**Kick-off: linear-motor pallet carrier with its test lane**

The test team of a freight operator plans an automated goods lane beside a highway. Before it commits to the route, it needs a driverless test platform: a four-wheeled pallet carrier, moved by a linear motor, with a first length of lane. The team will lay it, run it and change it themselves. We expect three sets a year.

**Load and running**
- One T11 pallet, 1,100 × 1,100 × 150 mm, with 1,000 kg in all.
- 3 m/s on the full lane of 100 m. Laden, it must gain speed at 0.25 m/s² up the site's 1% slope.
- The first length gives at least 7 m of free travel and must extend to 100 m with like parts.
- Two shifts a day, with no charging stops and no cable trailing from the carrier.
- Supply: 110 V DC, 3.1 kW.

**Site**
- Existing asphalt, 2% crossfall, no trench. Between its ends the lane stands at most 100 mm over the road.
- Road and lane may differ in height by 20 mm either way.
- Rain and road dirt, IP65. Lane parts see −10 to +50 °C.

**Size**
- Carrier at most 3.0 m long and 1.6 m wide.
- Pallet seat at most 500 mm over the road, for the site's forklifts.

**Safety and measuring**
- On loss of supply or control, the laden carrier stops from 3 m/s within 4 m, also downhill.
- Each lane end catches a laden carrier that arrives at full speed under full thrust.
- A standing person can stop it from either end.
- The carrier records its own vibration.

**Making it**
We are a small special-machine builder with machining, sheet metal, welding and assembly. Our suppliers cover castings, extrusions, mouldings, rubber, windings, circuit boards, coatings and the usual catalogue parts.

## Design

**What the carrier asks of the drive**

I first allow 215 kg for the empty cart. Adding up the pieces gives 257 kg. I check with 1,250 kg laden, which is within 1% of that. Rolling at 1.5% takes 184 N, the 1% slope 123 N, and 0.25 m/s² another 313 N: 620 N in all. I rate the drive at 650 N, with 800 N for short peaks at low speed.

**Coils in the lane, magnets on the cart**

A motor with its coils aboard needs a battery or a collector. Cruising on the level alone takes 184 N × 3 m/s = 0.55 kW, or 9 kWh in two shifts before losses. It would also put magnets along the lane: at 20 a metre, 2,000 of them on 100 m, lying open to steel grit. I turn it round. The cart carries 20 magnets and no drive power; the lane carries two stators and one drive board per metre. The price is 200 windings on the full lane.

The magnets are 100 × 44 × 10 mm at 50 mm pitch. The array is 1,000 mm long, two stator pitches, so twelve coils' worth always lies under it. I estimate 62 N per ampere. At 14 A that is 868 N, less about 150 N of drag and up to 50 N of cogging, which leaves the 650 N. An array half as long gives 434 N before any loss and fails.

**The road carries the pallet**

The magnets pull down with an estimated 6.8 kN. If the lane's rollers also carried the cart, they would see 12.3 + 6.8 = 19.1 kN, while twelve rollers of 1.5 kN are good for 18 kN. So four tyres carry the load, and a separate bogie on the lane carries the magnets.

Fixing the magnets to the carrier fails too: the tyres flatten by about 15 mm under load, and the air gap is 4.5 mm. Instead, a post at each end of the bogie slides in an acetal guide on the carrier. The guide passes thrust and side force, but no weight. From round tyres the carrier can move 41 mm down and 25 mm up; laden, 26 mm down and 40 mm up. Rubber stops on the bogie catch the frame on a flat tyre.

**Holding the gap**

Eight support rollers stand beside the magnets and take 6.8 kN / 8 = 850 N each, against 1.5 kN. Two more pairs at the ends hold the bogie against tipping by the posts. All twelve axle holes are drilled in one jig in an aluminium channel. A 1 mm shim sets the gap, which I expect to close to 3.6 mm under the pull.

Four guide rollers run on the lane's outer faces. Two hang on eccentric studs, which set the preload.

**A pallet between the wheels**

A pallet above the 694 mm tyres breaks the 500 mm limit. I put it between the axles: a wheelbase of 1,940 mm leaves 1,246 mm between the tyres, and the tray is 1,220 mm. The seat is then 442 mm high. The axles lie 15 mm under the side rails, which keeps the hub mounts short. Hubs, wheels and tyres are car parts. They point straight ahead, with a tapered shim for toe, and the tyres are the only springs.

Two plain side rails of 50 × 3 mm square tube would reach over 200 MPa at 1,000 kg, with a yield of 205, and sag about 15 mm. Struts and a lower tube frame brace them. I estimate 2.2 mm of sag and 95 MPa in the struts. At three sets a year, sawn stainless tube and laser-cut plate, TIG welded, need no tooling beyond a jig.

**A lane that lies on asphalt**

Each unit is 1 m long. Two rails and a deck form one aluminium extrusion, 224 × 40 mm. Milling it from solid would turn a 24 kg bar into a 9 kg body, 33 times a year. The outer roller faces are milled after extrusion. The boards sit in the bay below the deck, and the stators on top end 73 mm over the road.

Four hollow levelling screws per unit take up the asphalt, and a road anchor passes through each. Aluminium grows 0.023 mm per kelvin on a metre, so the 1 mm joint takes 43 K. Dowels and shoulder screws let the joint slide. The lane must therefore be laid at 10 °C or warmer, before any motor heat is counted.

**Power and wiring**

Switching 200 stators from one cabinet would need 200 motor leads. Instead each powered unit has its own board with two bridges, and a looped M23 lead passes supply, earth and control to the next. The lane is fed at both ends. At mid-lane the supply path is about 0.4 Ω, so the 30 A of full thrust at full speed loses 12 V. Hall sensors under the deck read the magnets for position. Silicone, a foam gasket and sealed connectors close the bay.

**Stopping without anything aboard**

A friction brake would need power and commands on the cart. Instead, relays on each board drop out and short the coils, with an estimated 2 kN. 5.6 kJ over that force is 2.8 m. Stop buttons at both ends, about 1 m high, drop the same relays through a safety relay in the supply cabinet.

At each end a hydraulic buffer of 600 mm stroke meets the carrier's frame, not the bogie. For 1,300 kg it takes 5.85 kJ of motion and 0.48 kJ of thrust, 6.3 kJ in all, at 12.4 kN. Its welded steel stop is anchored in the road, so the lane sees none of the buffer's force.

**Assembly and service**

Stators are potted first, then each unit is closed, laid, levelled and anchored. The bogie is set down on a bare end unit without iron, because 6.8 kN would slam it onto a stator. From there it rolls onto the powered lane. The carrier is lowered over the posts, led by a 6 mm funnel, and capped. One screw in each post's cap frees it again. A battery logger with two accelerometers rides on the carrier.

**Check against the brief**

Two things named below are still missing from the model that follows. The cabinets hold up its release, and so does the weld fatigue still to be worked out; the feeder can wait for the 100 m lane.

- **Payload, 1,000 kg:** to be tested; the frame stresses are estimates at standstill. At the 2 g taken for the mount bolts, the struts' 95 MPa becomes 190 against 205. Weld fatigue over two shifts a day has to be worked out before release, and the strut walls thickened if it governs. The tray takes a T11 pallet with 10 mm of play on each side.
- **Speed, 3 m/s:** to be tested on a longer lane. On the first length, 0.25 m/s² allows about 1.4 m/s. At mid-lane of 100 m the drive has 52.7 V per phase and needs 52 V, which is thin until the feeder named below is laid.
- **Acceleration, 0.25 m/s² uphill:** to be tested; it needs 620 N of the 650 N that I estimate.
- **Free travel, 7 m:** met, 7.76 m. Extension to 100 m uses like units, but also the feeder named below, which has yet to be designed.
- **No charging, no trailing cable:** met for the drive; the logger's own battery is changed at standstill. Wear over two shifts a day is to be tested.
- **Supply, 110 V and 3.1 kW:** missed on the 100 m lane, by my estimate. Thrust and drag take 2.4 kW at full speed, but with all losses I estimate 30 A at mid-lane, which is 3.3 kW, and the relays and logic of a hundred boards, at up to 11 W each, can add 1.1 kW. So the lane controller, which comes with the missing cabinets, must limit full thrust at full speed there to the 620 N needed, and let boards away from the cart sleep. A feeder along the lane must still cut the 0.4 Ω to 0.1 Ω; its cross-section and its taps have to be worked out. Together that saves 0.09 + 0.27 kW and leaves 2.94 kW for the cart; the total with the sleeping boards must be measured.
- **Lane height, 100 mm:** met, 73 mm, or 83 mm where the levelling screws are run out by their full 10 mm. It needs no trench.
- **Height difference, ±20 mm:** met at standstill, at least 25 mm each way; bumps on top of that are to be tested.
- **Crossfall, 2%:** to be tested. I estimate 450 N on a guide roller rated for 700 N.
- **IP65:** to be tested.
- **−10 to +50 °C:** not shown yet. Laid at 10 °C, the joints close by 0.92 of their 1 mm at 50 °C, which leaves 3 K for motor heat. That heat has to be worked out, and the gap or the laying temperature raised to suit; motor heating is also to be tested.
- **Carrier size and seat:** met, 2.63 × 1.42 m and 442 mm, against 3.0 × 1.6 m and 500 mm.
- **Stop within 4 m:** to be tested; about 3.2 m downhill is expected. That brake doesn't hold a parked cart, and chocks get forgotten. So each of the two left tyres has a hand-set parking brake: a star grip under the tray screws a rubber-faced pad onto the tread. A spring under the grip clamps the screw, which could otherwise shake round on the run and bring the pad onto the tyre. About 2.3 Nm by hand presses each pad with 1 kN, and at a friction of 0.3 in the wet the two hold 600 N against the slope's 123 N. Until they are set, only the 184 N of rolling drag holds the cart. A pull test must confirm both.
- **End catch:** to be tested. I estimate 150 MPa in the frame against 205. Each stop anchor sees 3.1 kN of shear and 2.8 kN of pull, 190 mm deep; the buyer must tell us how thick the asphalt is, and a pull test on site must show that it holds.
- **Stop buttons:** missed as it stands. The buttons act only through the safety relay in the cabinets at the lane's ends, which also hold the supply and the lane controller. The cabinets' circuit, fuses, contactors, braking resistor and cooling have to be worked out before the stop can be tested.
- **Vibration record:** a logger and two three-axis accelerometers are fitted; whether memory and battery last two shifts has to be worked out for the logger chosen.

One more point: the posts may not share the braking force. If one gives way, the other gets the whole 2 kN, and if that goes too, the carrier has lost its only brake at speed. So each post, with its fixings, guide and bridge, is sized to bear the 2 kN alone at the top of its stroke. A slotted profile on a 12 mm nose plate, held by one screw and two angles, would put about 200 MPa in the plate, and its screw and angles might yield. The post is therefore a solid 40 mm aluminium bar on four M8 screws, which see 5.7 kN each at most. The nose plate is 16 mm thick and sees about 130 MPa, against a yield of 240. Each end of a bridge has an angle on both sides: a single one would see about 240 MPa, while the pair stays near 125, against 170. The acetal guide sees about 30 MPa, half its yield. All these are estimates. The bridges can be shifted along the subframe to match the posts, and this is checked before fast runs.

design.py (build123d, millimetres) builds the pieces and their assembly, and ends with product, the parts list, where each made piece names the folder of its shop programs. Its other words: bodies: what moves as one, the first standing still; joins: how the copies of a body hold; joints: a tree, each at 0 in the pose drawn; stops: copies that meet at the end of a range; cables: drawn only; order: each copy with the way it comes from, and how far; show: about six seconds of the product at work; carries: the load of its use; yearly: how many are made in a year; spec: the ratings, loads, sizes and flows of such a product; drives: what moves each axis; tools: tool points with their payload. Part 1 of 3:

FILE: design.py
"""Pallet carrier for a goods lane: a passive four-wheeled cart, its magnet bogie, and a length of the linear motor lane.

x runs across the lane, y along it, z up.
"""
from functools import cache
from math import copysign, cos, radians, sin, tan

from build123d import *


# ---- Standard parts
CLEAR = {3: 3.4, 4: 4.5, 5: 5.5, 6: 6.6, 8: 9, 10: 11, 12: 13}
CAP_HEAD = {3: (5.5, 2.5), 5: (8.5, 4), 6: (10, 5), 8: (13, 6), 10: (16, 8)}  # ISO 4762: head, key
BUTTON_HEAD = {4: (7.6, 2.2, 2.5), 5: (9.5, 2.75, 3), 6: (10.5, 3.3, 4), 8: (14, 4.4, 5)}  # ISO 7380: head, height, key
SUNK_HEAD = {4: (8.96, 2.5)}  # ISO 10642: head, key
HEX_HEAD = {10: (16, 6.4), 12: (18, 7.5)}  # ISO 4017: across flats, height
LOCK_NUT = {10: (16, 8.4, 11.4), 12: (18, 10.8, 14.4)}  # with nylon insert: across flats, hexagon, height
WASHER = {6: (6.4, 12, 1.6), 10: (10.5, 20, 2)}  # ISO 7089: bore, outside, thickness
PROFILE, PROFILE_R, PROFILE_BORE = 40, 3, 6.8  # 40 x 40 slot-8 aluminium profile
SLOT, SLOT_LIP = 8.2, 4

# ---- Road wheels
WHEELBASE, TRACK, TYRE_R = 1940, 1200, 347  # 215/55 R18
TREAD_PITCHES, TREAD_DEPTH, TREAD_GROOVES = 72, 7, (54, 17, -54)
BEAD_R, BEAD_Z, RIM_R, WHEEL_OFFSET = 231, 89, 245, 35  # 18 x 7J rim, ET35
STUDS, STUD_PCD, SPIGOT_D, NUT_SEAT = 5, 114.3, 60, 49  # 5 x 114.3 hub face, M12 x 1.5
CAP_SEAT, RIM_FACE, BEAD_GRIP = 84, 101, 0.6
WHEEL_TURNS = (-12, 20, 31, 0)
HUB_PCD, HUB_PILOT_D, HUB_EAR_T = 116, 50, 13  # four-bolt hub unit

# ---- Welded frame
TUBE, TUBE_WALL, TUBE_R = 50, 3, 4
LIGHT_TUBE, LIGHT_WALL, LIGHT_R = 40, 4, 5
STRUT_WALL, STRUT_R = 5, 6  # 1,000 kg sags the rails 2.2 mm and puts 95 MPa in the struts, against a yield of 205
TRAY_WALL, TRAY_R = 2, 3
FRAME_L, RAIL_X, RAIL_Z = 2140, 390, 387
LOW_Z, LOW_L, STRUT_ANGLE, MID_Y = 180, 470, 50, 420
CHORD_X = 205  # lower lengthwise tubes
TRAY_IN, BEARER_H = 1120, 30  # seat for a T11 pallet, 10 clear each side
TRAY_HOLE_D = 8  # in the middle of each tray side's outer wall
VENT_D = 4  # vent and drain in each closed tube
RAIL_BOTTOM, RAIL_TOP = RAIL_Z - TUBE / 2, RAIL_Z + TUBE / 2
LOW_TOP = LOW_Z + LIGHT_TUBE / 2
END_Y = FRAME_L / 2 - LIGHT_TUBE / 2
UPPER_L = 2 * RAIL_X - TUBE
STRUT_L = (RAIL_BOTTOM - LOW_Z) / sin(radians(STRUT_ANGLE))
END_CHORD_L, MID_CHORD_L = END_Y - MID_Y - LIGHT_TUBE, 2 * MID_Y - LIGHT_TUBE
SEAT_Z = RAIL_TOP + BEARER_H

# ---- Hub mounts
MOUNT_T, MOUNT_W, MOUNT_BOLTS, FOOT_L, CHEEK_H = 16, 112, 80, 55, 100
RIB_H, RIB_TOE = 45, 8
STUB_D, STUB_WALL, STUB_L = 60, 4, 88
DISC_D, DISC_T = 170, 12
SLEEVE_D, SLEEVE_WALL, SLEEVE_L = 22, 5, 43.6  # the bolts are class 10.9, drawn to 36 kN against 27 kN of prying at 2 g; it yields at 55 kN
TOE_SHIM_T = 1
CHEEK_AT = RAIL_X + TUBE / 2 - TRACK / 2  # along the axle, from the tyre's middle
DISC_AT = CHEEK_AT + MOUNT_T + STUB_L
HUB_AT = DISC_AT + DISC_T + TOE_SHIM_T

# ---- Parking brake: a hand screw for each left tyre, drawn screwed back, with its pad 15 from the tread
BRAKE_X, BRAKE_Y, BRAKE_ARM_L, BRAKE_BUSH_D, BRAKE_BUSH_L = 535, 570, 145, 18, 56
BRAKE_SCREW_D, BRAKE_SPINDLE_L, BRAKE_PAD, BRAKE_GRIP_D, BRAKE_THREAD = 10, 100, (40, 12), 50, 15
BRAKE_SPRING_D, BRAKE_WIRE, BRAKE_SPRING_L = 15, 1.5, BRAKE_SPINDLE_L - BRAKE_THREAD - BRAKE_BUSH_L  # 50 N with the pad back, 120 N with it on the tread

# ---- Lane
UNITS, UNIT, UNIT_GAP, LANE_START = 9, 1000, 1, -2625  # nine of the lane's hundred like units
BODIES = UNITS + 2  # a bare body at each end takes the bogie on and off without magnetic pull
LANE_W, LANE_H, LANE_Z, LANE_RAIL, DECK_T = 224, 40, 11, 40, 6
GROOVE_XS, GROOVE_SIZE = (92, 108), (1, 0.5)  # two fine grooves along each rail's closed top
GUIDE_LAND, LAND_LEAD = 18, 0.5  # the rails' outer faces are milled this far down, for the guide rollers
SIDE_SLOT_Z, LANE_LIP, CHAMBER_W, CHAMBER_H = 12, 3, 14, 7  # the slots' insides
DOWEL_D, DOWEL_L, DOWEL_X, DOWEL_Z, DOWEL_PLAY, DOWEL_ROOM = 8, 30, 100, 31, 0.05, 3  # pressed in one unit, sliding in the next
UNDERLAY_T, UNDERLAY_X = 1, (-375, 240)
FOOT_SIZE, FOOT_Y, FOOT_EDGE = (68, 45, 8), 335, 10
JACK_D, JACK_PITCH, JACK_L, JACK_KEY = 16, 1.5, 24, 10  # hollow levelling screw, from 2 down to 10 up
ROAD_SCREW_D, ROAD_SCREW_HEAD, ROAD_SCREW_PLAY = 7.5, (15, 5), 1  # holds the rail down through the levelling screw, its head flush
JOINER_SIZE, JOINER_PITCH = (150, 16, 3), 24
SHOULDER_D, SHOULDER_PLAY = 7, 0.1  # half of each joining plate sits on shoulder screws, so that the joint slides with the heat
NUT_BAR_SIZE = (150, 13, 6)
CLIP_YS = (-250, 120, 270)
BULKHEAD_YS, BULKHEAD_T, BULKHEAD_SEAM, BULKHEAD_SCREWS = (-450, 290), 12, 1, 44  # sealant fills the seam on each side
CONNECTOR_D, CONNECTOR_X, EARTH_AT = 20, -45, (-48, -300)  # M20 x 1.5, and the body's earth screw
FLOOR_W, FLOOR_T, FLOOR_SCREW_X, FLOOR_PITCH = 174, 3, 82, 176
GASKET_T, GASKET_W, REBATE_H = 3, 6, 2  # the floor seats on the rails and squeezes the foam by a third
LANE_TOP = LANE_Z + LANE_H
LANE_RAIL_X = (LANE_W - LANE_RAIL) / 2
BAY_W, BAY_H = LANE_W - 2 * LANE_RAIL, LANE_H - DECK_T
BAY_TOP, BAY_MID = LANE_Z + BAY_H, LANE_Z + (BAY_H + REBATE_H) / 2
BODY_L, LANE_L = UNIT - UNIT_GAP, BODIES * UNIT
LANE_Y = LANE_START + UNITS * UNIT / 2
FLOOR_Y, FLOOR_L = sum(BULKHEAD_YS) / 2, BULKHEAD_YS[1] - BULKHEAD_YS[0] + BULKHEAD_T
JOINER_XS = [(k - 2.5) * JOINER_PITCH for k in range(6)]
LEVEL_HOLES = [(sx * LANE_RAIL_X, sy * FOOT_Y) for sy in (-1, 1) for sx in (-1, 1)]
FLOOR_HOLES = [(sx * FLOOR_SCREW_X, FLOOR_Y + (k - 2) * FLOOR_PITCH) for sx in (-1, 1) for k in range(5)]
BULKHEAD_HOLES = [(s * BULKHEAD_SCREWS / 2, y) for y in BULKHEAD_YS for s in (-1, 1)]

# ---- Lane ends. The laden cart at 3 m/s under full thrust brings 6.3 kJ. The buffer takes it at 12.4 kN, 1 g, which puts 150 MPa in
# the frame, and 3.1 kN of shear and 2.8 kN of pull in each anchor; nothing of it goes through the lane.
BUFFER_Z, BUFFER_STROKE, BUFFER_D, BUFFER_L, BUFFER_ROD_D = 170, 600, 80, 780, 36
BUFFER_FLANGE, BUFFER_FLANGE_T, BUFFER_BOLTS, BUFFER_HEAD = 120, 20, 90, 30
STOP_GAP, STOP_T, STOP_W, STOP_H = 100, 12, 200, 228  # from the lane's end to the stop's face
STOP_RIB_X, STOP_RIB_L, STOP_RIB_TOE = 75, 240, 20
STOP_BASE_W, STOP_BASE_YS, STOP_ANCHOR_X, STOP_ANCHOR_YS = 280, (-340, 70), 110, (-305, 40)
FEED_Z, FEED_D = 55, 25
BUTTON_X, BUTTON_Z, LOOP_SOCKET_Z, GROMMET_Z, PANEL_HOLE_D, BUTTON_TAIL = -1000, 1010, 950, 50, 22.5, 36  # beside the cart's way, at hand height
BUTTON_POST, BUTTON_POST_L, BUTTON_BASE, BUTTON_ANCHORS = (60, 60, 3, 4), 1040, (200, 200), 140

# ---- Stator: three coils to four poles, six coils to a pad
PAD_L, PAD_W, PAD_H, PAD_CLIP, PAD_PITCH = 430, 118, 22, 26, UNIT / 2
POLE, COILS = 50, 6
STATOR_TRAY_T, TRAY_TAIL_D = 1.5, 14.5
CORE_W, YOKE_H, TOOTH_L, TOOTH_H = 70, 11, 26, 8
YOKE_L = 420  # it runs on past the end coils, where it returns part of the end teeth's flux to the magnets
COIL_SIZE, TAIL_X, TAIL_D, TAIL_L = (109, 65, 7.5), 46, 14, 10
COIL_PITCH = 4 * POLE / 3
STATOR_TRAY_L = PAD_L - 2 * PAD_CLIP
CORE_HOLES = [(sx * 20, sy * (COILS - 3) * COIL_PITCH / 2) for sy in (-1, 1) for sx in (-1, 1)]
PAD_YS = (-PAD_PITCH / 2, PAD_PITCH / 2)
PAD_TOP = LANE_TOP + PAD_H

# ---- Boards: x of a board lies along the lane, and its parts hang down
BOARD_T, SPACER_H = 1.6, 6
DRIVE_SIZE, DRIVE_X = (340, 106), 14
DRIVE_HOLES = [(su * u, sv * 44) for su in (-1, 1) for u in (62, 146) for sv in (-1, 1)]
HALL_PORT, DATA_PORT, BUS_PORT, HEAT_PORT, PHASE_PORT = -45.5, -34.5, -18, -1, 22.5  # sockets along the drive board's ends
BUS_PITCH = 10.9  # XT90
PHASE_PITCH, PEG_D, PEG_U = 5.7, 3, 162  # Mega-Fit header and its two pegs
LEG_US, LEG_V = (32, 60, 88), 0  # the MOSFET pairs, out from the board's middle
HEAT_PAD_SIZE, HEAT_PAD_SQUEEZE = (86, 24), 0.5  # leads their 20 W a bridge into the deck, at 10 K
STRIP_SIZE, STRIP_X, STRIP_HOLES = (280, 16), -50, [(-120, 0), (120, 0)]
HALL_PAIR_Y = 50  # each pair of Hall sensors lies beside the end of a yoke, where its two signals are alike
BOARD_Z = BAY_TOP - SPACER_H
BOARD_HOLES = [(DRIVE_X + v, u) for u, v in DRIVE_HOLES] + [(STRIP_X + v, u) for u, v in STRIP_HOLES]

# ---- Bogie
AIR_GAP, MAGNETS, MAGNET_SIZE = 4.5, 20, (100, 44, 10)  # the gap before rollers and deck give under the magnets' pull
IRON_SIZE, SHIM_T, GRID_T, GRID_PLAY, COVER_T = (110, 1010, 10), 1, 5, 0.2, 0.5
CHANNEL_L, CHANNEL_W, CHANNEL_H, CHANNEL_T = 1500, 150, 45, 10
SUPPORT_D, SUPPORT_W, SUPPORT_SLEEVE = 80, 30, 34  # the magnets' 6.8 kN load each with 900 N at most, 60% of its rating at 3 m/s
SUPPORT_YS = (-650, -350, -115, 115, 350, 650)  # the end pairs hold the noses up against the posts' thrust and side force
GUIDE_D, GUIDE_W, GUIDE_SLEEVE, GUIDE_Y, GUIDE_PRELOAD = 60, 20, 22, 720, 0.2  # 0.1 degree of toe and 2% of crossfall load each with 450 N
STUD_D, STUD_L, STUD_NECK, STUD_THREAD, STUD_THROW, TOMMY_D = 24, 55, (18, 6), 20, 1, 6
NOSE_T, NOSE_W, NOSE_ARM, NOSE_ROOT, NOSE_TIP = 16, 90, (330, 56), 620, 925  # 2 kN on one post puts 130 MPa in it, against a yield of 240
SCRAPER_T, SCRAPER_GAP, SCRAPER_HOLE_DROP = 6, 3, 20
MAGNET_Z = PAD_TOP + AIR_GAP + COVER_T
IRON_Z = MAGNET_Z + MAGNET_SIZE[2]
CHANNEL_TOP = IRON_Z + IRON_SIZE[2] + SHIM_T + CHANNEL_T
NOSE_TOP = CHANNEL_TOP + NOSE_T
AXLE_Z, GUIDE_X = LANE_TOP + SUPPORT_D / 2, (LANE_W + GUIDE_D) / 2 - GUIDE_PRELOAD
MAGNET_YS = [(k - (MAGNETS - 1) / 2) * POLE for k in range(MAGNETS)]
IRON_HOLES = [(sx * 35, y) for sx in (-1, 1) for y in (-450, -150, 150, 450)]
COVER_YS = (-475, 475)
NOSE_HOLES = [(sx * 30, y) for y in (640, 725) for sx in (-1, 1)]
SCRAPER_X = (CHANNEL_W - CHANNEL_T) / 2

# ---- Subframe and coupling
SUB_X, SUB_L, BRIDGE_Y = 160, 2210, 800
CLAMP_T, CLAMP_W, CLAMP_HOOK, CLAMP_HOLE = 3, 40, 32, 22
BUSH_D, BUSH_WALL, BUSH_HOLE, BUSH_SINK = 12, 2.5, 12.1, 17  # for the subframe's screws; welded in countersinks and dressed flush
POST_Y, POST_L, POST_SCREWS = 850, 198, 22  # each post bears the braking force of 2 kN alone
FLOAT_STOP_D, FLOAT_STOP_H, FLOAT_STOP_STUD = 50, 10, 8  # on the bogie's back, between its outer rollers; the frame lands there on a flat tyre
ANGLE, ANGLE_T, ANGLE_W, ANGLE_HOLE = PROFILE, 6, 36, PROFILE / 2
GUIDE_SIZE, GUIDE_PLAY, GUIDE_BOLTS = (90, 108, 18), 1.2, 56  # the play lets the bogie roll 3 degrees, and the stroke lets it pitch 1.7
GUIDE_BREAK, GUIDE_FUNNEL = 1, 6  # the funnel finds the post as the carrier is lowered
POST_CAP, GUIDE_STOP_SIZE = (52, 4), (16, 32, 5)
PLATE_SIZE, PLATE_BOLTS, PLATE_EDGE, SENSOR_HOLE = (140, 92, 5), 100, 18, (35, 16)
SUB_Z = LOW_TOP + PROFILE / 2
BRIDGE_Z, BRIDGE_L = SUB_Z + PROFILE, 2 * SUB_X + PROFILE
GUIDE_Z = BRIDGE_Z + PROFILE / 2
TIE_Y, TIE_W, TIE_T, TIE_TAIL = -738, 5, 1.2, 45
# The float is 41 down and 25 up from round tyres; 1,000 kg flattens them 15, which leaves 26 down and 40 up.
FLOAT = (CHANNEL_TOP + FLOAT_STOP_H - LOW_TOP + LIGHT_TUBE, NOSE_TOP + POST_L - GUIDE_Z - GUIDE_SIZE[2])

# ---- Test load
PALLET, PALLET_H, FORK_W, FORK_X, FORK_Z = 1100, 150, 270, 225, (28, 110)
BLOCK, BLOCK_H, BLOCK_PITCH = 242, 135, 244
POLE_D, POLE_L = 25, 758
STRAP_W, STRAP_T, STRAP_X, GIRTH_Z = 50, 2, 315, 68
LOAD_Z = SEAT_Z + PALLET_H
LOAD_TOP, LOAD_HALF = LOAD_Z + 2 * BLOCK_H, (3 * BLOCK_PITCH + BLOCK) / 2

UP = (Align.CENTER, Align.CENTER, Align.MIN)
DOWN = (Align.CENTER, Align.CENTER, Align.MAX)


# ================================================================ Shared features
def outline(points):
    """A closed polygon in the current sketch."""
    Polygon(*points, align=None)


def turned(points):
    """The section of a body of revolution about z, from (radius, z) corners."""
    with BuildSketch(Plane.XZ) as section:
        Polygon(*points, align=None)
    return section.sketch


def box_section(w, h, wall, r):
    with BuildSketch() as section:
        RectangleRounded(w, h, r)
        RectangleRounded(w - 2 * wall, h - 2 * wall, r - wall, mode=Mode.SUBTRACT)
    return section.sketch


def hexagon(across_flats):
    with BuildSketch() as section:
        RegularPolygon(across_flats / 2, 6, major_radius=False)
    return section.sketch


def at(point, z_dir=(0, 0, 1), x_dir=None):
    """A place whose z points along z_dir."""
    return Plane(origin=point, x_dir=x_dir, z_dir=z_dir).location


# ================================================================ Fasteners
@cache
def make_cap_screw(d, length):
    head, key = CAP_HEAD[d]
    with BuildPart() as screw:
        Cylinder(d / 2, length, align=DOWN)
        Cylinder(head / 2, d, align=UP)
        extrude(Plane.XY.offset(d) * hexagon(key), -0.55 * d, mode=Mode.SUBTRACT)
    return screw.part


@cache
def make_button_screw(d, length):
    head, height, key = BUTTON_HEAD[d]
    with BuildPart() as screw:
        revolve(turned([(0, -length), (d / 2, -length), (d / 2, 0), (head / 2, 0), (0.45 * head, 0.4 * height), (0.65 * key, height), (0, height)]), Axis.Z)
        extrude(Plane.XY.offset(height) * hexagon(key), -0.6 * height, mode=Mode.SUBTRACT)
    return screw.part


@cache
def make_hex_bolt(d, length):
    flats, height = HEX_HEAD[d]
    with BuildPart() as bolt:
        Cylinder(d / 2, length, align=DOWN)
        extrude(hexagon(flats), height)
    return bolt.part


@cache
def make_sunk_screw(d, length):
    head, key = SUNK_HEAD[d]
    with BuildPart() as screw:
        revolve(turned([(0, -length), (d / 2, -length), (d / 2, (d - head) / 2), (head / 2, 0), (0, 0)]), Axis.Z)
        extrude(hexagon(key), -d / 2, mode=Mode.SUBTRACT)
    return screw.part


@cache
def make_shoulder_screw():
    """M5; z = 0 is the end of the shoulder, which seats on the nut bar."""
    head = LANE_LIP + JOINER_SIZE[2] + SHOULDER_PLAY
    with BuildPart() as screw:
        revolve(turned([(0, -NUT_BAR_SIZE[2]), (2.5, -NUT_BAR_SIZE[2]), (2.5, 0), (SHOULDER_D / 2, 0), (SHOULDER_D / 2, head), (5.5, head), (5.5, head + 1.7), (4.5, head + 2.7), (0, head + 2.7)]), Axis.Z)
        extrude(Plane.XY.offset(head + 2.7) * hexagon(3), -2.2, mode=Mode.SUBTRACT)
    return screw.part


@cache
def make_dowel():
    with BuildPart() as dowel:
        Cylinder(DOWEL_D / 2, DOWEL_L, align=UP)
        chamfer(dowel.edges().filter_by(GeomType.CIRCLE), DOWEL_D / 10)
    return dowel.part


@cache
def make_lock_nut(d):
    flats, body, height = LOCK_NUT[d]
    with BuildPart() as nut:
        extrude(hexagon(flats), body)
        Cylinder(0.45 * flats, height, align=UP)
        Hole(d / 2)
    return nut.part


@cache
def make_washer(d):
    bore, outside, thickness = WASHER[d]
    with BuildPart() as washer:
        Cylinder(outside / 2, thickness, align=UP)
        Hole(bore / 2)
    return washer.part


@cache
def make_slot_nut():
    """M6 nut for a slot-8 profile; z = 0 is the profile's face and x runs along the slot."""
    with BuildPart() as nut:
        with Locations((0, 0, -SLOT_LIP)):
            Box(18, 13, 4.5, align=DOWN)
            Box(18, 7.8, 3, align=UP)
        Hole(3)
    return nut.part


# ================================================================ Welded frame, polished stainless tube
def tube(section, length, holes=()):
    """A tube along x whose underside is -y; holes are (x, diameter, depth from the underside)."""
    with BuildPart() as piece:
        extrude(Plane.YZ * section, length / 2, both=True)
        for x, d, depth in holes:
            with Locations(at((x, section.bounding_box().min.X, 0), (0, 1, 0))):
                Cylinder(d / 2, depth, align=UP, mode=Mode.SUBTRACT)
    return piece.part


HEAVY = (TUBE, TUBE, TUBE_WALL, TUBE_R)
LIGHT = (LIGHT_TUBE, LIGHT_TUBE, LIGHT_WALL, LIGHT_R)
STRUT = (LIGHT_TUBE, LIGHT_TUBE, STRUT_WALL, STRUT_R)
TRAY = (TUBE, TUBE, TRAY_WALL, TRAY_R)
BEARER = (BEARER_H, TUBE, TRAY_WALL, TRAY_R)
VENT = [(0, VENT_D, 2 * TUBE_WALL)]
RAIL_HOLES = [(sy * WHEELBASE / 2 + s * MOUNT_BOLTS / 2, CLEAR[10], TUBE) for sy in (-1, 1) for s in (-1, 1)]


@cache
def make_side_rail():
    return tube(box_section(*HEAVY), FRAME_L, RAIL_HOLES)


@cache
def make_upper_cross_tube():
    return tube(box_section(*HEAVY), UPPER_L, VENT)


def mitred_tube(sizes, length, start, end, holes=()):
    """A tube whose ends are cut at these angles from square."""
    h = sizes[0]
    a, b = h * tan(radians(start)), h * tan(radians(end))
    with BuildPart() as piece:
        add(tube(box_section(*sizes), length + 2 * h, holes))
        with BuildSketch():
            outline([(-length / 2 - a, -h), (length / 2 - b, -h), (length / 2 + b, h), (-length / 2 + a, h)])
        extrude(amount=h, both=True, mode=Mode.INTERSECT)
    return piece.part


LOW_MITRES = (STRUT_ANGLE / 2, -STRUT_ANGLE / 2)
STRUT_MITRES = (STRUT_ANGLE / 2, STRUT_ANGLE - 90)
BUSH_MOUTHS = [((sx * SUB_X, sy * LIGHT_TUBE / 2, 0), sy) for sx in (-1, 1) for sy in (-1, 1)]


@cache
def make_lower_cross_tube():
    with BuildPart() as piece:
        add(mitred_tube(LIGHT, LOW_L, *LOW_MITRES, VENT))
        with Locations(*[at(mouth, (0, side, 0)) for mouth, side in BUSH_MOUTHS]):
            CounterSinkHole(BUSH_HOLE / 2, BUSH_SINK / 2, 2 * LIGHT_WALL, 90)
    return piece.part


@cache
def make_frame_bush():
    return round_tube(BUSH_D, BUSH_WALL, LIGHT_TUBE)


@cache
def make_strut():
    return mitred_tube(STRUT, STRUT_L, *STRUT_MITRES)


@cache
def make_end_chord():
    return tube(box_section(*LIGHT), END_CHORD_L, VENT)


@cache
def make_middle_chord():
    return tube(box_section(*LIGHT), MID_CHORD_L, VENT)


TRAY_L, TRAY_MITRES = TRAY_IN + TUBE, (45, -45)


@cache
def make_tray_end():
    """Its +y faces the pallet."""
    return mitred_tube(TRAY, TRAY_L, *TRAY_MITRES)


@cache
def make_tray_side():
    with BuildPart() as piece:
        add(mitred_tube(TRAY, TRAY_L, *TRAY_MITRES, [(0, TRAY_HOLE_D, 2 * TRAY_WALL)]))
        with Locations((0, 0, -TUBE / 2)):
            Cylinder(VENT_D / 2, 2 * TRAY_WALL, align=UP, mode=Mode.SUBTRACT)
    return piece.part


@cache
def make_bearer():
    return tube(box_section(*BEARER), TRAY_IN, VENT)


# ================================================================ Parking brake
@cache
def make_brake_arm():
    """Stands out from the side rail under the tray's end; its outer end is open."""
    return tube(box_section(*HEAVY), BRAKE_ARM_L, [(RAIL_X + (TUBE + BRAKE_ARM_L) / 2 - BRAKE_X, BRAKE_BUSH_D + 0.1, TUBE)])


@cache
def make_brake_bush():
    """Threaded for the brake screw."""
    return round_tube(BRAKE_BUSH_D, (BRAKE_BUSH_D - BRAKE_SCREW_D) / 2, BRAKE_BUSH_L)


@cache
def make_brake_screw():
    """z = 0 is the back of the pad."""
    d, t = BRAKE_PAD
    with BuildPart() as screw:
        Cylinder(d / 2, t, align=UP)
        Cylinder(BRAKE_SCREW_D / 2, BRAKE_SPINDLE_L, align=DOWN)
    return screw.part


@cache
def make_brake_spring():
    """Sits on the screw between bush and grip; it is drawn as a sleeve."""
    return round_tube(BRAKE_SPRING_D, BRAKE_WIRE, BRAKE_SPRING_L)


@cache
def make_brake_grip():
    """The screw enters at z = 0."""
    with BuildPart() as grip:
        Cylinder(BRAKE_GRIP_D / 4, 12, align=DOWN)
        with BuildSketch(Plane.XY.offset(-12)):
            Circle(BRAKE_GRIP_D / 2)
            with PolarLocations(BRAKE_GRIP_D / 2 + 3, 7):
                Circle(7, mode=Mode.SUBTRACT)
        extrude(amount=-20)
        Cylinder(BRAKE_SCREW_D / 2, BRAKE_THREAD, align=DOWN, mode=Mode.SUBTRACT)
    return grip.part


# ================================================================ Hub mounts
FOOT_HOLES = [(s * MOUNT_BOLTS / 2, TUBE / 2) for s in (-1, 1)]
HUB_HOLES = [(HUB_PCD / 2 * cos(radians(a)), HUB_PCD / 2 * sin(radians(a))) for a in (0, 90, 180, 270)]


@cache
def make_mount_foot():
    """Lies under the side rail; the edge at y = 0 is welded to the cheek."""
    with BuildPart() as foot:
        with BuildSketch() as plan:
            Rectangle(MOUNT_W, FOOT_L, align=(Align.CENTER, Align.MIN))
            fillet(plan.vertices().group_by(Axis.Y)[-1], 10)
        extrude(amount=MOUNT_T)
        with Locations(*FOOT_HOLES):
            Hole(CLEAR[10] / 2)
    return foot.part


def rib(length, height, toe, t):
    """A gusset that lies against x = 0 and y = 0, with blunt tips."""
    with BuildPart() as gusset:
        with BuildSketch():
            outline([(0, 0), (length, 0), (length, toe), (toe, height), (0, height)])
        extrude(amount=t)
    return gusset.part


@cache
def make_mount_rib():
    """Stands under the foot, between its bolts."""
    return rib(FOOT_L - RIB_TOE, RIB_H, RIB_TOE, MOUNT_T)


@cache
def make_mount_cheek():
    """Bears on the rail's outer face and takes the wheel's overhang."""
    with BuildPart() as cheek:
        with BuildSketch():
            RectangleRounded(CHEEK_H, MOUNT_W, 12)
        extrude(amount=MOUNT_T)
    return cheek.part


def round_tube(d, wall, length):
    with BuildPart() as piece:
        Cylinder(d / 2, length, align=UP)
        Hole(d / 2 - wall)
    return piece.part


@cache
def make_mount_stub():
    return round_tube(STUB_D, STUB_WALL, STUB_L)


@cache
def make_crush_sleeve():
    return round_tube(SLEEVE_D, SLEEVE_WALL, SLEEVE_L)


@cache
def make_hub_plate():
    with BuildPart() as plate:
        Cylinder(DISC_D / 2, DISC_T, align=UP)
        Hole(HUB_PILOT_D / 2)
        chamfer(plate.edges().filter_by(GeomType.CIRCLE).group_by(Axis.Z)[-1].sort_by(SortBy.RADIUS)[0], 0.5)
        with Locations(*HUB_HOLES):
            Hole(CLEAR[12] / 2)
    return plate.part


# ================================================================ Hubs, wheels and tyres: z points outward along the axle
HUB_L = WHEEL_OFFSET - HUB_AT
STUD_PLACES = [Rot(Z=(k + 0.5) * 360 / STUDS) * Pos(STUD_PCD / 2, 0, 0) for k in range(STUDS)]


def hub_outline():
    with BuildSketch() as flange:
        Rectangle(HUB_PCD / 2 ** 0.5 + 26, HUB_PCD / 2 ** 0.5 + 26, rotation=45)
        fillet(flange.vertices(), 13)
    return flange.sketch


@cache
def make_toe_shim():
    """Its taper is chosen at alignment, to bring the wheel within 0.1 degree; it is drawn flat"""
    with BuildPart() as shim:
        extrude(hub_outline(), TOE_SHIM_T)
        Hole(HUB_PILOT_D / 2 + 1)
        with Locations(*HUB_HOLES):
            Hole(CLEAR[12] / 2)
    return shim.part


@cache
def make_hub_body():
    """Outer ring of the sealed double-row hub bearing, with its mounting flange on z = 0."""
    with BuildPart() as body:
        extrude(hub_outline(), HUB_EAR_T)
        pilot = HUB_PILOT_D / 2 - 0.025
        revolve(turned([(0, -8), (pilot - 1, -8), (pilot, -7), (pilot, 0), (40, 0), (40, 20), (37, 26), (37, HUB_L - 18), (0, HUB_L - 18)]), Axis.Z)
        revolve(turned([(0, 14), (29, 14), (29, 40), (22, 40), (22, 58), (29, 58), (29, HUB_L), (0, HUB_L)]), Axis.Z, mode=Mode.SUBTRACT)
        with Locations(*HUB_HOLES):
            Hole(6)
    return body.part


@cache
def make_hub_flange():
    """Spindle, inner rings, wheel flange, spigot and studs."""
    spigot = SPIGOT_D / 2 - 0.05
    with BuildPart() as hub:
        revolve(turned([(10, 18), (28.95, 18), (28.95, 39.95), (20, 39.95), (20, 58.05), (28.95, 58.05), (28.95, HUB_L - 17), (40, HUB_L - 15), (44, HUB_L - 10),
                        (70, HUB_L - 10), (70, HUB_L), (spigot, HUB_L), (spigot, HUB_L + 13), (spigot - 1, HUB_L + 14), (24, HUB_L + 14), (24, HUB_L), (10, HUB_L - 10)]), Axis.Z)
        with Locations(*[Pos(Z=HUB_L) * place for place in STUD_PLACES]):
            Cylinder(6, 34, align=UP)
    return hub.part


def spoke_side_view(sunk):
    """A spoke from hub to rim, its face sunk by this much."""
    with BuildSketch(Plane.XZ) as section:
        with BuildLine():
            ThreePointArc((36, CAP_SEAT - sunk), (130, RIM_FACE - sunk), (238, RIM_FACE - 1 - sunk))
            Polyline((238, RIM_FACE - 1 - sunk), (228, 84), (216, 64), (150, 72), (70, 54), (36, 54), (36, CAP_SEAT - sunk))
        make_face()
    return section.sketch


def spoke_plan(root, waist, tip, widths):
    """A spoke that flares toward the rim, from three points on its middle line and its half widths there."""
    with BuildSketch() as plan:
        with BuildLine():
            left, right = (ThreePointArc(*[(x, y + s * w) for (x, y), w in zip((root, waist, tip), widths)]) for s in (1, -1))
            Line(left @ 0, right @ 0)
            Line(left @ 1, right @ 1)
        make_face()
    return plan.sketch


SPOKE_TAPER = ((50, 4.2), (106, 0))  # the spokes narrow toward their backs
VALVE_PLACE = Rot(Z=24) * at((211, 0, 56), (-0.6, 0, 0.8))


@cache
def make_wheel():
    """Cast alloy wheel: five pairs of raised spokes, and a sunk spoke behind each nut."""
    with BuildPart() as raised:
        extrude(spoke_side_view(0), 60, both=True)
        with BuildPart(mode=Mode.INTERSECT):
            for s in (-1, 1):
                loft([Plane.XY.offset(z) * spoke_plan((30, s * 5.5), (130, s * 24), (240, s * 46), [w - taper for w in (5, 5, 10)]) for z, taper in SPOKE_TAPER])
        Cylinder(RIM_R - 5, 240, mode=Mode.INTERSECT)
    with BuildPart() as sunk:
        revolve(spoke_side_view(8), Axis.Z)
        loft([Plane.XY.offset(z) * spoke_plan((72, 0), (150, 0), (240, 0), [w - taper for w in (5.5, 5.5, 9)]) for z, taper in SPOKE_TAPER], mode=Mode.INTERSECT)
    with BuildPart() as wheel:
        revolve(turned([(RIM_R - 2, RIM_FACE), (RIM_R, 98), (RIM_R, 92), (RIM_R - 3, BEAD_Z), (BEAD_R, BEAD_Z), (BEAD_R, 64), (210, 48), (210, 16), (224, -4), (224, -60),
                        (BEAD_R, -64), (BEAD_R, -BEAD_Z), (RIM_R - 3, -BEAD_Z), (RIM_R, -92), (RIM_R, -98), (RIM_R - 2, -RIM_FACE), (241, -RIM_FACE), (236, -95), (226, -93),
                        (225, -66), (219, -62), (219, -6), (205, 14), (205, 51.5), (219, 62), (222, 86), (234, 94), (238, RIM_FACE)]), Axis.Z)
        revolve(turned([(SPIGOT_D / 2 + 1, WHEEL_OFFSET), (74, WHEEL_OFFSET), (80, 58), (78, 80), (42, 76), (40, CAP_SEAT), (SPIGOT_D / 2, CAP_SEAT), (SPIGOT_D / 2, WHEEL_OFFSET + 1)]), Axis.Z)
        with PolarLocations(0, STUDS):
            add(raised.part)
        with PolarLocations(0, STUDS, start_angle=180 / STUDS):
            add(sunk.part)
        with BuildPart(mode=Mode.PRIVATE) as seat:
            revolve(turned([(0, 0), (7.5, 0), (7.5, NUT_SEAT), (11, NUT_SEAT + 6), (15, NUT_SEAT + 6), (15, 120), (0, 120)]), Axis.Z)
        with Locations(*STUD_PLACES):
            add(seat.part, mode=Mode.SUBTRACT)
        with Locations(VALVE_PLACE):
            Cylinder(9, 30, align=UP, mode=Mode.SUBTRACT)
            Cylinder(5.65, 16, align=DOWN, mode=Mode.SUBTRACT)  # 11.3 hole for a TR413 valve
    return wheel.part


@cache
def make_valve():
    with BuildPart() as valve:
        revolve(turned([(0, -4), (5.65, -4), (5.65, 0), (7.5, 0), (4, 16), (4, 24), (4.8, 24), (4.8, 34), (0, 34)]), Axis.Z)
    return valve.part


@cache
def make_wheel_nut():
    """Closed M12 x 1.5 nut with a 60 degree seat."""
    with BuildPart() as nut:
        revolve(turned([(0, 0), (7.5, 0), (11, 6), (11, 9), (9, 9), (9, 28), (6, 31), (0, 31)]), Axis.Z)
        extrude(Plane.XY.offset(9) * hexagon(19), 17)
        Cylinder(6, 25, align=UP, mode=Mode.SUBTRACT)
    return nut.part


@cache
def make_centre_cap():
    r = SPIGOT_D / 2
    with BuildPart() as cap:
        revolve(turned([(0, 5), (22, 4), (23, 6), (r + 1, 5), (r + 3, 0), (r, 0), (r, -10), (r - 2, -10), (r - 2, 1), (0, 2)]), Axis.Z)
    return cap.part


@cache
def make_tyre():
    """Asymmetric block tread: two shoulder rows, a plain rib, and two rows either side of a zigzag groove."""
    pitch, floor, bead = 30, TYRE_R - TREAD_DEPTH, BEAD_R - BEAD_GRIP
    with BuildSketch(Plane.YZ.offset(floor)) as middle:
        outline([(-1.5, 16), (-1.5, -13), (10, -27), (-9, -53), (-5, -53), (14, -26), (pitch + 0.5, -14.5), (pitch - 1, -11.5), (13, -22), (1.5, -11), (1.5, 16)])
    with BuildSketch(Plane.YZ.offset(floor - 9)) as shoulders:
        with Locations((0, 84), (pitch / 2, -84)):
            Rectangle(4, 58)
    with BuildPart() as grooves:
        extrude(middle.sketch, 12)
        extrude(shoulders.sketch, 20)
    with BuildPart() as tyre:
        with BuildSketch(Plane.XZ):
            with BuildLine():
                for s in (-1, 1):
                    Polyline((262, s * 89), (RIM_R, s * 75), (bead, s * 73), (bead, s * BEAD_Z), (RIM_R, s * BEAD_Z), (RIM_R + 3, s * 96))
                    ThreePointArc((RIM_R + 3, s * 96), (282, s * 108), (320, s * 101))
                    ThreePointArc((320, s * 101), (335, s * 90), (342, s * 72))
                    ThreePointArc((262, s * 89), (303, s * 96), (324, s * 68))
                Polyline((342, -72), (344.5, -54), (TYRE_R, -20), (TYRE_R, 17), (344.5, 54), (342, 72))
                ThreePointArc((324, -68), (329, 0), (324, 68))
            make_face()
            with Locations(*[(floor - 2, z) for z in TREAD_GROOVES]):
                Rectangle(20, 6, align=(Align.MIN, Align.CENTER), mode=Mode.SUBTRACT)
        revolve(axis=Axis.Z)
        with PolarLocations(0, TREAD_PITCHES, start_angle=1):
            add(grooves.part, clean=False, mode=Mode.SUBTRACT)
    return tyre.part


# ================================================================ Subframe and coupling
def profile_section():
    half, neck = PROFILE / 2, SLOT / 2
    lip = half - SLOT_LIP
    with BuildSketch() as section:
        RectangleRounded(PROFILE, PROFILE, PROFILE_R)
        with PolarLocations(0, 4):
            Polygon((half, -neck), (half, neck), (lip, neck), (lip, 10), (13, 10), (7.5, 4.5), (7.5, -4.5), (13, -10), (lip, -10), (lip, -neck), align=None, mode=Mode.SUBTRACT)
        with GridLocations(30, 30, 2, 2):
            Circle(2.5, mode=Mode.SUBTRACT)
        Circle(PROFILE_BORE / 2, mode=Mode.SUBTRACT)
    return section.sketch


POST_THREAD = 20
POST_HOLES = [(sx * POST_SCREWS / 2, sy * POST_SCREWS / 2) for sy in (-1, 1) for sx in (-1, 1)]


@cache
def make_subframe_rail():
    return tube(profile_section(), SUB_L)


@cache
def make_bridge():
    return tube(profile_section(), BRIDGE_L)


@cache
def make_post():
    """A solid bar, with four screws at its foot and one for its cap."""
    with BuildPart() as post:
        with BuildSketch():
            RectangleRounded(PROFILE, PROFILE, PROFILE_R)
        extrude(amount=POST_L)
        with Locations(*[(x, y, POST_THREAD / 2) for x, y in POST_HOLES], (0, 0, POST_L - POST_THREAD / 2)):
            Cylinder(4, POST_THREAD, mode=Mode.SUBTRACT)
    return post.part


CLAMP_REACH = (SUB_L - FRAME_L) / 2


@cache
def make_clamp_bracket():
    """Is screwed under the cross tube, whose face is x = 0, and up into the profile at z = 0."""
    t, h = CLAMP_T, LIGHT_TUBE
    with BuildPart() as bracket:
        with BuildSketch(Plane.XZ) as side:
            outline([(0, 0), (0, -h), (-CLAMP_HOOK, -h), (-CLAMP_HOOK, -h - t), (t, -h - t), (t, -t), (CLAMP_REACH, -t), (CLAMP_REACH, 0)])
            corner = lambda x, y: side.vertices().sort_by_distance((x, y, 0))[0]
            fillet([corner(0, -h), corner(t, -t)], t)
            fillet([corner(0, 0), corner(t, -h - t)], 2 * t)
        extrude(amount=CLAMP_W / 2, both=True)
        with Locations((CLAMP_HOLE, 0, 0), (-h / 2, 0, 0)):
            Hole(CLEAR[6] / 2)
    return bracket.part


GUIDE_WINDOW_Y, GUIDE_CORNER_R = POST_Y - BRIDGE_Y, 3.5


@cache
def make_post_guide():
    """Lies on the bridge and passes thrust and side force to the post, but no weight."""
    w, length, t = GUIDE_SIZE
    with BuildPart() as guide:
        with BuildSketch():
            with Locations((0, (length - PROFILE) / 2)):
                RectangleRounded(w, length, 6)
        extrude(amount=t)
        with BuildSketch():
            with Locations((0, GUIDE_WINDOW_Y)):
                RectangleRounded(PROFILE + GUIDE_PLAY, PROFILE + GUIDE_PLAY, GUIDE_CORNER_R)
        extrude(amount=t, mode=Mode.SUBTRACT)
        for end, size in ((0, GUIDE_FUNNEL), (-1, GUIDE_BREAK)):
            chamfer(guide.faces().sort_by(Axis.Z)[end].inner_wires()[0].edges(), size)
        with GridLocations(GUIDE_BOLTS, 1, 2, 1):
            Hole(CLEAR[6] / 2)
    return guide.part


@cache
def make_post_cap():
    side, t = POST_CAP
    with BuildPart() as cap:
        with BuildSketch():
            RectangleRounded(side, side, 6)
        extrude(amount=t)
        Hole(CLEAR[8] / 2)
    return cap.part


@cache
def make_guide_stop():
    """Spans the bridge's slot and takes the post guide's side force."""
    h, w, t = GUIDE_STOP_SIZE
    with BuildPart() as stop:
        with BuildSketch():
            RectangleRounded(h, w, 2)
        extrude(amount=t)
        Hole(CLEAR[6] / 2)
    return stop.part


@cache
def make_bridge_angle():
    with BuildPart() as angle:
        with BuildSketch(Plane.YZ):
            outline([(0, 0), (ANGLE, 0), (ANGLE, ANGLE_T), (ANGLE_T, ANGLE_T), (ANGLE_T, ANGLE), (0, ANGLE)])
        extrude(amount=ANGLE_W / 2, both=True)
        with Locations((0, ANGLE_HOLE, 0), at((0, 0, ANGLE_HOLE), (0, 1, 0))):
            Hole(CLEAR[6] / 2)
    return angle.part


SENSOR_Y = PLATE_EDGE - PLATE_SIZE[1] + SENSOR_HOLE[1]
PLATE_HOLES = [(s * PLATE_BOLTS / 2, 0) for s in (-1, 1)]


@cache
def make_sensor_plate():
    """Hangs behind the near bridge and carries the sway accelerometer."""
    w, h, t = PLATE_SIZE
    with BuildPart() as plate:
        with BuildSketch():
            with Locations((0, PLATE_EDGE - h / 2)):
                RectangleRounded(w, h, 3)
        extrude(amount=t)
        with Locations(*PLATE_HOLES):
            Hole(CLEAR[6] / 2)
        with Locations((SENSOR_HOLE[0], SENSOR_Y)):
            Hole(CLEAR[5] / 2)
    return plate.part


@cache
def make_accelerometer():
    with BuildPart() as sensor:
        with BuildSketch():
            RectangleRounded(24, 24, 3)
        extrude(amount=20)
        with Locations(at((12, 0, 12), (1, 0, 0))):
            Cylinder(4, 10, align=UP)
        Cylinder(2.5, 9, align=UP, mode=Mode.SUBTRACT)
    return sensor.part


@cache
def make_logger():
    with BuildPart() as logger:
        with BuildSketch():
            RectangleRounded(120, 70, 8)
        extrude(amount=-32)
        with Locations(*[at((x, -35, -16), (0, -1, 0)) for x in (-25, 25)]):
            Cylinder(5, 12, align=UP)
    return logger.part


@cache
def make_cable_tie():
    """Goes round the side rail, whose axis is z; lock and tail are at the inner lower corner."""
    with BuildPart() as tie:
        with BuildSketch():
            RectangleRounded(TUBE + 2 * TIE_T, TUBE + 2 * TIE_T, TUBE_R + TIE_T)
            with Locations((-TUBE / 2, TUBE_R - TUBE / 2)):
                Rectangle(6, 8, align=(Align.MAX, Align.MIN))
                with Locations((-3, 0)):
                    Rectangle(TIE_T, TIE_TAIL, align=(Align.MAX, Align.MAX))
            RectangleRounded(TUBE, TUBE, TUBE_R, mode=Mode.SUBTRACT)
        extrude(amount=TIE_W / 2, both=True)
    return tie.part


# ================================================================ Bogie
SCRAPER_THREAD, COVER_THREAD = 14, 10


@cache
def make_bogie_channel():
    """Its back is z = 0 and its legs hang down."""
    w, h, t = CHANNEL_W / 2, CHANNEL_H, CHANNEL_T
    with BuildPart() as channel:
        with BuildSketch(Plane.XZ):
            outline([(-w, 0), (-w, -h), (t - w, -h), (t - w, -t), (w - t, -t), (w - t, -h), (w, -h), (w, 0)])
        extrude(amount=CHANNEL_L / 2, both=True)
        with Locations(*IRON_HOLES):
            Hole(CLEAR[6] / 2)
        with Locations(*[(x, s * y) for s in (-1, 1) for x, y in [*NOSE_HOLES, (0, MID_Y)]]):
            Hole(4)
        with Locations(*[at((0, y, AXLE_Z - CHANNEL_TOP), (1, 0, 0)) for y in SUPPORT_YS]):
            Hole(5)
        with Locations(*[at((sx * SCRAPER_X, sy * CHANNEL_L / 2, -SCRAPER_HOLE_DROP), (0, sy, 0)) for sx in (-1, 1) for sy in (-1, 1)]):
            Cylinder(2.5, SCRAPER_THREAD, align=DOWN, mode=Mode.SUBTRACT)
    return channel.part


@cache
def make_float_stop():
    with BuildPart() as stop:
        Cylinder(FLOAT_STOP_D / 2, FLOAT_STOP_H, align=UP)
        fillet(stop.edges().sort_by(Axis.Z)[-1], 2)
        Cylinder(4, FLOAT_STOP_STUD, align=DOWN)
    return stop.part


@cache
def make_back_iron():
    w, _, t = IRON_SIZE
    with BuildPart() as iron:
        Box(*IRON_SIZE, align=UP)
        with Locations(*IRON_HOLES):
            Hole(3)
        with Locations(*[at((s * w / 2, y, t / 2), (s, 0, 0)) for s in (-1, 1) for y in COVER_YS]):
            Cylinder(2, COVER_THREAD, align=DOWN, mode=Mode.SUBTRACT)
    return iron.part


@cache
def make_gap_shim():
    with BuildPart() as shim:
        Box(*IRON_SIZE[:2], SHIM_T, align=UP)
        with Locations(*IRON_HOLES):
            Hole(CLEAR[6] / 2)
    return shim.part


@cache
def make_magnet_grid():
    with BuildPart() as grid:
        with BuildSketch():
            Rectangle(*IRON_SIZE[:2])
            with Locations(*[(0, y) for y in MAGNET_YS]):
                Rectangle(MAGNET_SIZE[0] + 2 * GRID_PLAY, MAGNET_SIZE[1] + 2 * GRID_PLAY, mode=Mode.SUBTRACT)
        extrude(amount=GRID_T)
    return grid.part


@cache
def make_magnet():
    with BuildPart() as magnet:
        Box(*MAGNET_SIZE, align=UP)
    return magnet.part


def u_section(width, height, t, r):
    """A strip of thickness t bent to a U of these outer sizes, standing on y = 0."""
    with BuildSketch() as section:
        with Locations((0, height)):
            RectangleRounded(width, 2 * height, r + t)
            RectangleRounded(width - 2 * t, 2 * (height - t), r, mode=Mode.SUBTRACT)
        Rectangle(width, height, align=(Align.CENTER, Align.MIN), mode=Mode.INTERSECT)
    return section.sketch


COVER_W, COVER_H, COVER_R = IRON_SIZE[0] + 2 * COVER_T, COVER_T + MAGNET_SIZE[2] + IRON_SIZE[2], 1
COVER_HOLE_Z = COVER_H - IRON_SIZE[2] / 2


@cache
def make_magnet_cover():
    with BuildPart() as cover:
        extrude(Plane.XZ * u_section(COVER_W, COVER_H, COVER_T, COVER_R), IRON_SIZE[1] / 2, both=True)
        with Locations(*[at((0, y, COVER_HOLE_Z), (1, 0, 0)) for y in COVER_YS]):
            Hole(CLEAR[4] / 2)
    return cover.part


@cache
def make_roller_sleeve(width, length):
    """Inner rings of a polyurethane roller, centred on z = 0."""
    with BuildPart() as sleeve:
        Cylinder(8, length)
        Cylinder(11, width - 4)
        Hole(5.1)
    return sleeve.part


@cache
def make_roller(d, width):
    with BuildPart() as roller:
        Cylinder(d / 2, width)
        chamfer(roller.edges().filter_by(GeomType.CIRCLE), 1)
        Hole(9)
        Cylinder(11.04, width - 3.9, mode=Mode.SUBTRACT)
    return roller.part


def stud(throw):
    """Hangs from z = 0; the roller's screw enters from below, and the top thread is off centre by throw."""
    r, (neck_d, neck_l) = STUD_D / 2, STUD_NECK
    with BuildPart() as piece:
        revolve(turned([(0, 0), (r - 0.5, 0), (r, -0.5), (r, neck_l - STUD_L), (neck_d / 2, -STUD_L), (0, -STUD_L)]), Axis.Z)
        with Locations((throw, 0, -STUD_THREAD / 2), (0, 0, STUD_THREAD / 2 - STUD_L)):
            Cylinder(5, STUD_THREAD, mode=Mode.SUBTRACT)
        if throw:
            with Locations(at((0, 0, -STUD_L / 2), (0, 1, 0))):
                Hole(TOMMY_D / 2)
    return piece.part


@cache
def make_guide_stud():
    return stud(0)


@cache
def make_eccentric_stud():
    """Turned by a tommy bar to preload the guide rollers, then locked by its top screw."""
    return stud(STUD_THROW)


NOSE_STUD_HOLES = [(-GUIDE_X, GUIDE_Y), (GUIDE_X, GUIDE_Y + STUD_THROW)]
NOSE_POST_HOLES = [(x, POST_Y + y) for x, y in POST_HOLES]


@cache
def make_nose_plate():
    """Drawn at its place along the bogie: the arms carry the guide rollers and the tongue carries the post."""
    with BuildPart() as plate:
        with BuildSketch() as plan:
            with Locations((0, (NOSE_ROOT + NOSE_TIP) / 2)):
                Rectangle(NOSE_W, NOSE_TIP - NOSE_ROOT)
            with Locations((0, GUIDE_Y)):
                Rectangle(*NOSE_ARM)
            fillet(plan.vertices(), 10)
        extrude(amount=NOSE_T)
        with Locations(*NOSE_HOLES, *NOSE_POST_HOLES):
            Hole(CLEAR[8] / 2)
        with Locations(*NOSE_STUD_HOLES):
            Hole(CLEAR[10] / 2)
    return plate.part


@cache
def make_scraper():
    """Follows the lane's top; y = 0 is the channel's back."""
    low, notch = LANE_TOP + SCRAPER_GAP - CHANNEL_TOP, PAD_TOP + SCRAPER_GAP - CHANNEL_TOP
    w, pad = LANE_W / 2, PAD_W / 2 + SCRAPER_GAP
    with BuildPart() as scraper:
        with BuildSketch() as plan:
            outline([(-w, low), (-pad, low), (-pad, notch), (pad, notch), (pad, low), (w, low), (w, notch), (CHANNEL_W / 2, -1), (-CHANNEL_W / 2, -1), (-w, notch)])
            fillet(plan.vertices(), 2)
        extrude(amount=SCRAPER_T)
        with Locations(*[(s * SCRAPER_X, -SCRAPER_HOLE_DROP) for s in (-1, 1)]):
            Hole(CLEAR[5] / 2)
    return scraper.part


# ================================================================ Lane
def lane_section():
    """Two rails, slotted at the side, and the deck between them; the bay under the deck holds the boards."""
    w = LANE_W / 2
    with BuildSketch() as section:
        Rectangle(LANE_W, LANE_H, align=(Align.CENTER, Align.MIN))
        fillet(section.vertices().group_by(Axis.Y)[0], 1)
        Rectangle(BAY_W, BAY_H, align=(Align.CENTER, Align.MIN), mode=Mode.SUBTRACT)
        Rectangle(BAY_W + 2 * GASKET_W, REBATE_H, align=(Align.CENTER, Align.MIN), mode=Mode.SUBTRACT)
        for s in (-1, 1):
            with Locations(Pos(s * w, SIDE_SLOT_Z) * Rot(Z=90 - s * 90)):
                Rectangle(2 * LANE_LIP, SLOT, mode=Mode.SUBTRACT)
                with Locations((-LANE_LIP - CHAMBER_H / 2, 0)):
                    Rectangle(CHAMBER_H, CHAMBER_W, mode=Mode.SUBTRACT)
            with Locations((s * 87, 20)):
                RectangleRounded(18, 16, 3, mode=Mode.SUBTRACT)
            with Locations(*[(s * x, LANE_H) for x in GROOVE_XS]):
                Rectangle(*GROOVE_SIZE, align=(Align.CENTER, Align.MAX), mode=Mode.SUBTRACT)
    return section.sketch

STATOR_HOLES = [(x, pad + y) for pad in PAD_YS for x, y in CORE_HOLES]
TAIL_HOLES, TAIL_HOLE_D = [(TAIL_X, pad) for pad in PAD_YS], 16
LEVEL_THREAD, LEVEL_BORE, DRILL_POINT, KEY_HOLE_D, FLOOR_THREAD = 24, 27, 118, 12, 8.5
ROAD_SEAT_D, ROAD_SEAT_DEPTH = ROAD_SCREW_HEAD[0] + ROAD_SCREW_PLAY, ROAD_SCREW_HEAD[1] + 0.2
DOWEL_DEPTH = DOWEL_L / 2
DOWEL_HOLES = [(-1, DOWEL_D + DOWEL_PLAY, DOWEL_DEPTH + DOWEL_ROOM), (1, DOWEL_D, DOWEL_DEPTH + DOWEL_ROOM)]  # end, diameter, depth


@cache
def make_lane_body():
    bore = (JACK_D - JACK_PITCH) / 2
    with BuildPart() as body:
        extrude(Plane.XZ * lane_section(), BODY_L / 2, both=True)
        with BuildSketch(Plane.XY.offset(LANE_H)):
            with GridLocations(LANE_W, BODY_L, 2, 2):
                RegularPolygon(LAND_LEAD, 4)
        extrude(amount=-GUIDE_LAND, mode=Mode.SUBTRACT)
        with Locations(*STATOR_HOLES):
            Hole(CLEAR[5] / 2)
        with Locations(*TAIL_HOLES):
            Hole(TAIL_HOLE_D / 2)
        with Locations(*BOARD_HOLES):
            Hole(1.5)
        with Locations(EARTH_AT):
            Hole(2)
        with Locations(*[(x, y, LANE_H) for x, y in BULKHEAD_HOLES]):
            CounterSinkHole(CLEAR[4] / 2, SUNK_HEAD[4][0] / 2, 2 * DECK_T, 90)
        with Locations(*[(x, y, LANE_H) for x, y in LEVEL_HOLES]):
            CounterBoreHole(KEY_HOLE_D / 2, ROAD_SEAT_D / 2, ROAD_SEAT_DEPTH)
        with Locations(*LEVEL_HOLES):
            Cylinder(JACK_D / 2, LEVEL_THREAD, align=UP, mode=Mode.SUBTRACT)
            Cylinder(bore, LEVEL_BORE, align=UP, mode=Mode.SUBTRACT)
            with Locations((0, 0, LEVEL_BORE)):
                Cone(bore, 0, bore / tan(radians(DRILL_POINT / 2)), align=UP, mode=Mode.SUBTRACT)
        with Locations(*FLOOR_HOLES):
            Cylinder(2, FLOOR_THREAD, align=UP, mode=Mode.SUBTRACT)
        for end, d, depth in DOWEL_HOLES:
            with Locations(*[at((s * DOWEL_X, end * BODY_L / 2, DOWEL_Z), (0, end, 0)) for s in (-1, 1)]):
                CounterSinkHole(d / 2, DOWEL_D / 2 + 0.5, depth, 90)
    return body.part


@cache
def make_lane_floor():
    """Its screws stand outside the gasket, and it is notched round the feet."""
    with BuildPart() as floor:
        with BuildSketch():
            with Locations((0, FLOOR_Y)):
                RectangleRounded(FLOOR_W, FLOOR_L, 3)
            with Locations(*LEVEL_HOLES):
                RectangleRounded(2 * FOOT_EDGE + 4, FOOT_SIZE[1] + 10, 3, mode=Mode.SUBTRACT)
        extrude(amount=FLOOR_T)
        with Locations(*FLOOR_HOLES):
            Hole(CLEAR[4] / 2)
    return floor.part


@cache
def make_floor_gasket():
    """Self-adhesive closed-cell EPDM foam; it lies in the rails' rebates and under the bulkheads."""
    length = FLOOR_L - BULKHEAD_T - GASKET_W
    with BuildPart() as gasket:
        with BuildSketch():
            with Locations((0, FLOOR_Y)):
                RectangleRounded(BAY_W + 2 * GASKET_W - 1, length + 2 * GASKET_W, 2)
                RectangleRounded(BAY_W - 1, length, 2, mode=Mode.SUBTRACT)
        extrude(amount=GASKET_T)
    return gasket.part


BULKHEAD_W, BULKHEAD_H, BULKHEAD_THREAD = BAY_W - 2 * BULKHEAD_SEAM, BAY_H - REBATE_H, 12


@cache
def make_bulkhead():
    """Screwed up against the deck; y = 0 is its lower edge, level with the rebates, and its corners clear the bay's."""
    with BuildPart() as bulkhead:
        with BuildSketch() as face:
            Rectangle(BULKHEAD_W, BULKHEAD_H, align=(Align.CENTER, Align.MIN))
            fillet(face.vertices().group_by(Axis.Y)[-1], 2)
        extrude(amount=BULKHEAD_T / 2, both=True)
        with Locations((CONNECTOR_X, BULKHEAD_H / 2)):
            Hole(CONNECTOR_D / 2)
        with Locations(*[at((s * BULKHEAD_SCREWS / 2, BULKHEAD_H, 0), (0, 1, 0)) for s in (-1, 1)]):
            Cylinder(2, BULKHEAD_THREAD, align=DOWN, mode=Mode.SUBTRACT)
    return bulkhead.part


# The connectors have the sizes of the M23 x 1 servo standard, 3 + PE + 4 poles.
M23, M23_REACH, M23_THREAD, M23_KEY = 23, 28, 10, 3
PLUG_L, GLAND_L, FEED_TAIL, LEAD_D = 75, 25, 45, 12


def m23_socket(flange_d, back):
    """Stands on z = 0, with the keyed mouth on top; back is its outline behind the wall."""
    with BuildPart() as socket:
        revolve(turned([*back, (flange_d / 2, 0), (flange_d / 2, 4), (M23 / 2 - 1, 4), (M23 / 2 - 1, M23_REACH - M23_THREAD), (M23 / 2, M23_REACH - M23_THREAD),
                        (M23 / 2, M23_REACH), (9.5, M23_REACH), (9.5, M23_REACH - 14), (0, M23_REACH - 14)]), Axis.Z)
        with Locations((0, 9, M23_REACH)):
            Box(M23_KEY, 2, 14, align=DOWN)
    return socket.part


@cache
def make_bus_socket():
    return m23_socket(27, [(0, -BULKHEAD_T), (CONNECTOR_D / 2, -BULKHEAD_T), (CONNECTOR_D / 2, 0)])


@cache
def make_feed_socket():
    """Its tail is sealed on the lead by a gland of its own."""
    return m23_socket(32, [(0, -FEED_TAIL), (9, -FEED_TAIL), (11, 4 - FEED_TAIL), (11, -2 * STOP_T), (FEED_D / 2, -2 * STOP_T), (FEED_D / 2, 0)])


@cache
def make_feed_nut():
    with BuildPart() as nut:
        extrude(hexagon(30), 5)
        Hole(FEED_D / 2)
    return nut.part


@cache
def make_bus_plug():
    """z = 0 meets the socket's mouth, and the coupling nut reaches over its thread."""
    tail = PLUG_L - M23_THREAD
    with BuildPart() as plug:
        revolve(turned([(0, 0), (M23 / 2, 0), (M23 / 2, -M23_THREAD), (13, -M23_THREAD), (14, 1 - M23_THREAD), (14, 14), (12, 16), (12, tail - 16), (9, tail), (0, tail)]), Axis.Z)
    return plug.part


@cache
def make_bus_gland():
    with BuildPart() as gland:
        revolve(turned([(0, -BULKHEAD_T), (CONNECTOR_D / 2, -BULKHEAD_T), (CONNECTOR_D / 2, 0), (11, 0), (11, GLAND_L - 4), (8, GLAND_L), (0, GLAND_L)]), Axis.Z)
        extrude(hexagon(24), 4)
        extrude(Plane.XY.offset(9) * hexagon(24), 10)
        Hole(LEAD_D / 2)
    return gland.part


EARTH_WASHER_T = 0.8


@cache
def make_earth_washer():
    return round_tube(9, 2.35, EARTH_WASHER_T)


@cache
def make_stator_tray():
    with BuildPart() as tray:
        extrude(Plane.XZ * u_section(PAD_W, PAD_H, STATOR_TRAY_T, STATOR_TRAY_T), STATOR_TRAY_L / 2, both=True)
        with Locations(*CORE_HOLES):
            Hole(CLEAR[5] / 2)
        with Locations((TAIL_X, 0)):
            Hole(TRAY_TAIL_D / 2)
    return tray.part


CORE_THREAD = 12
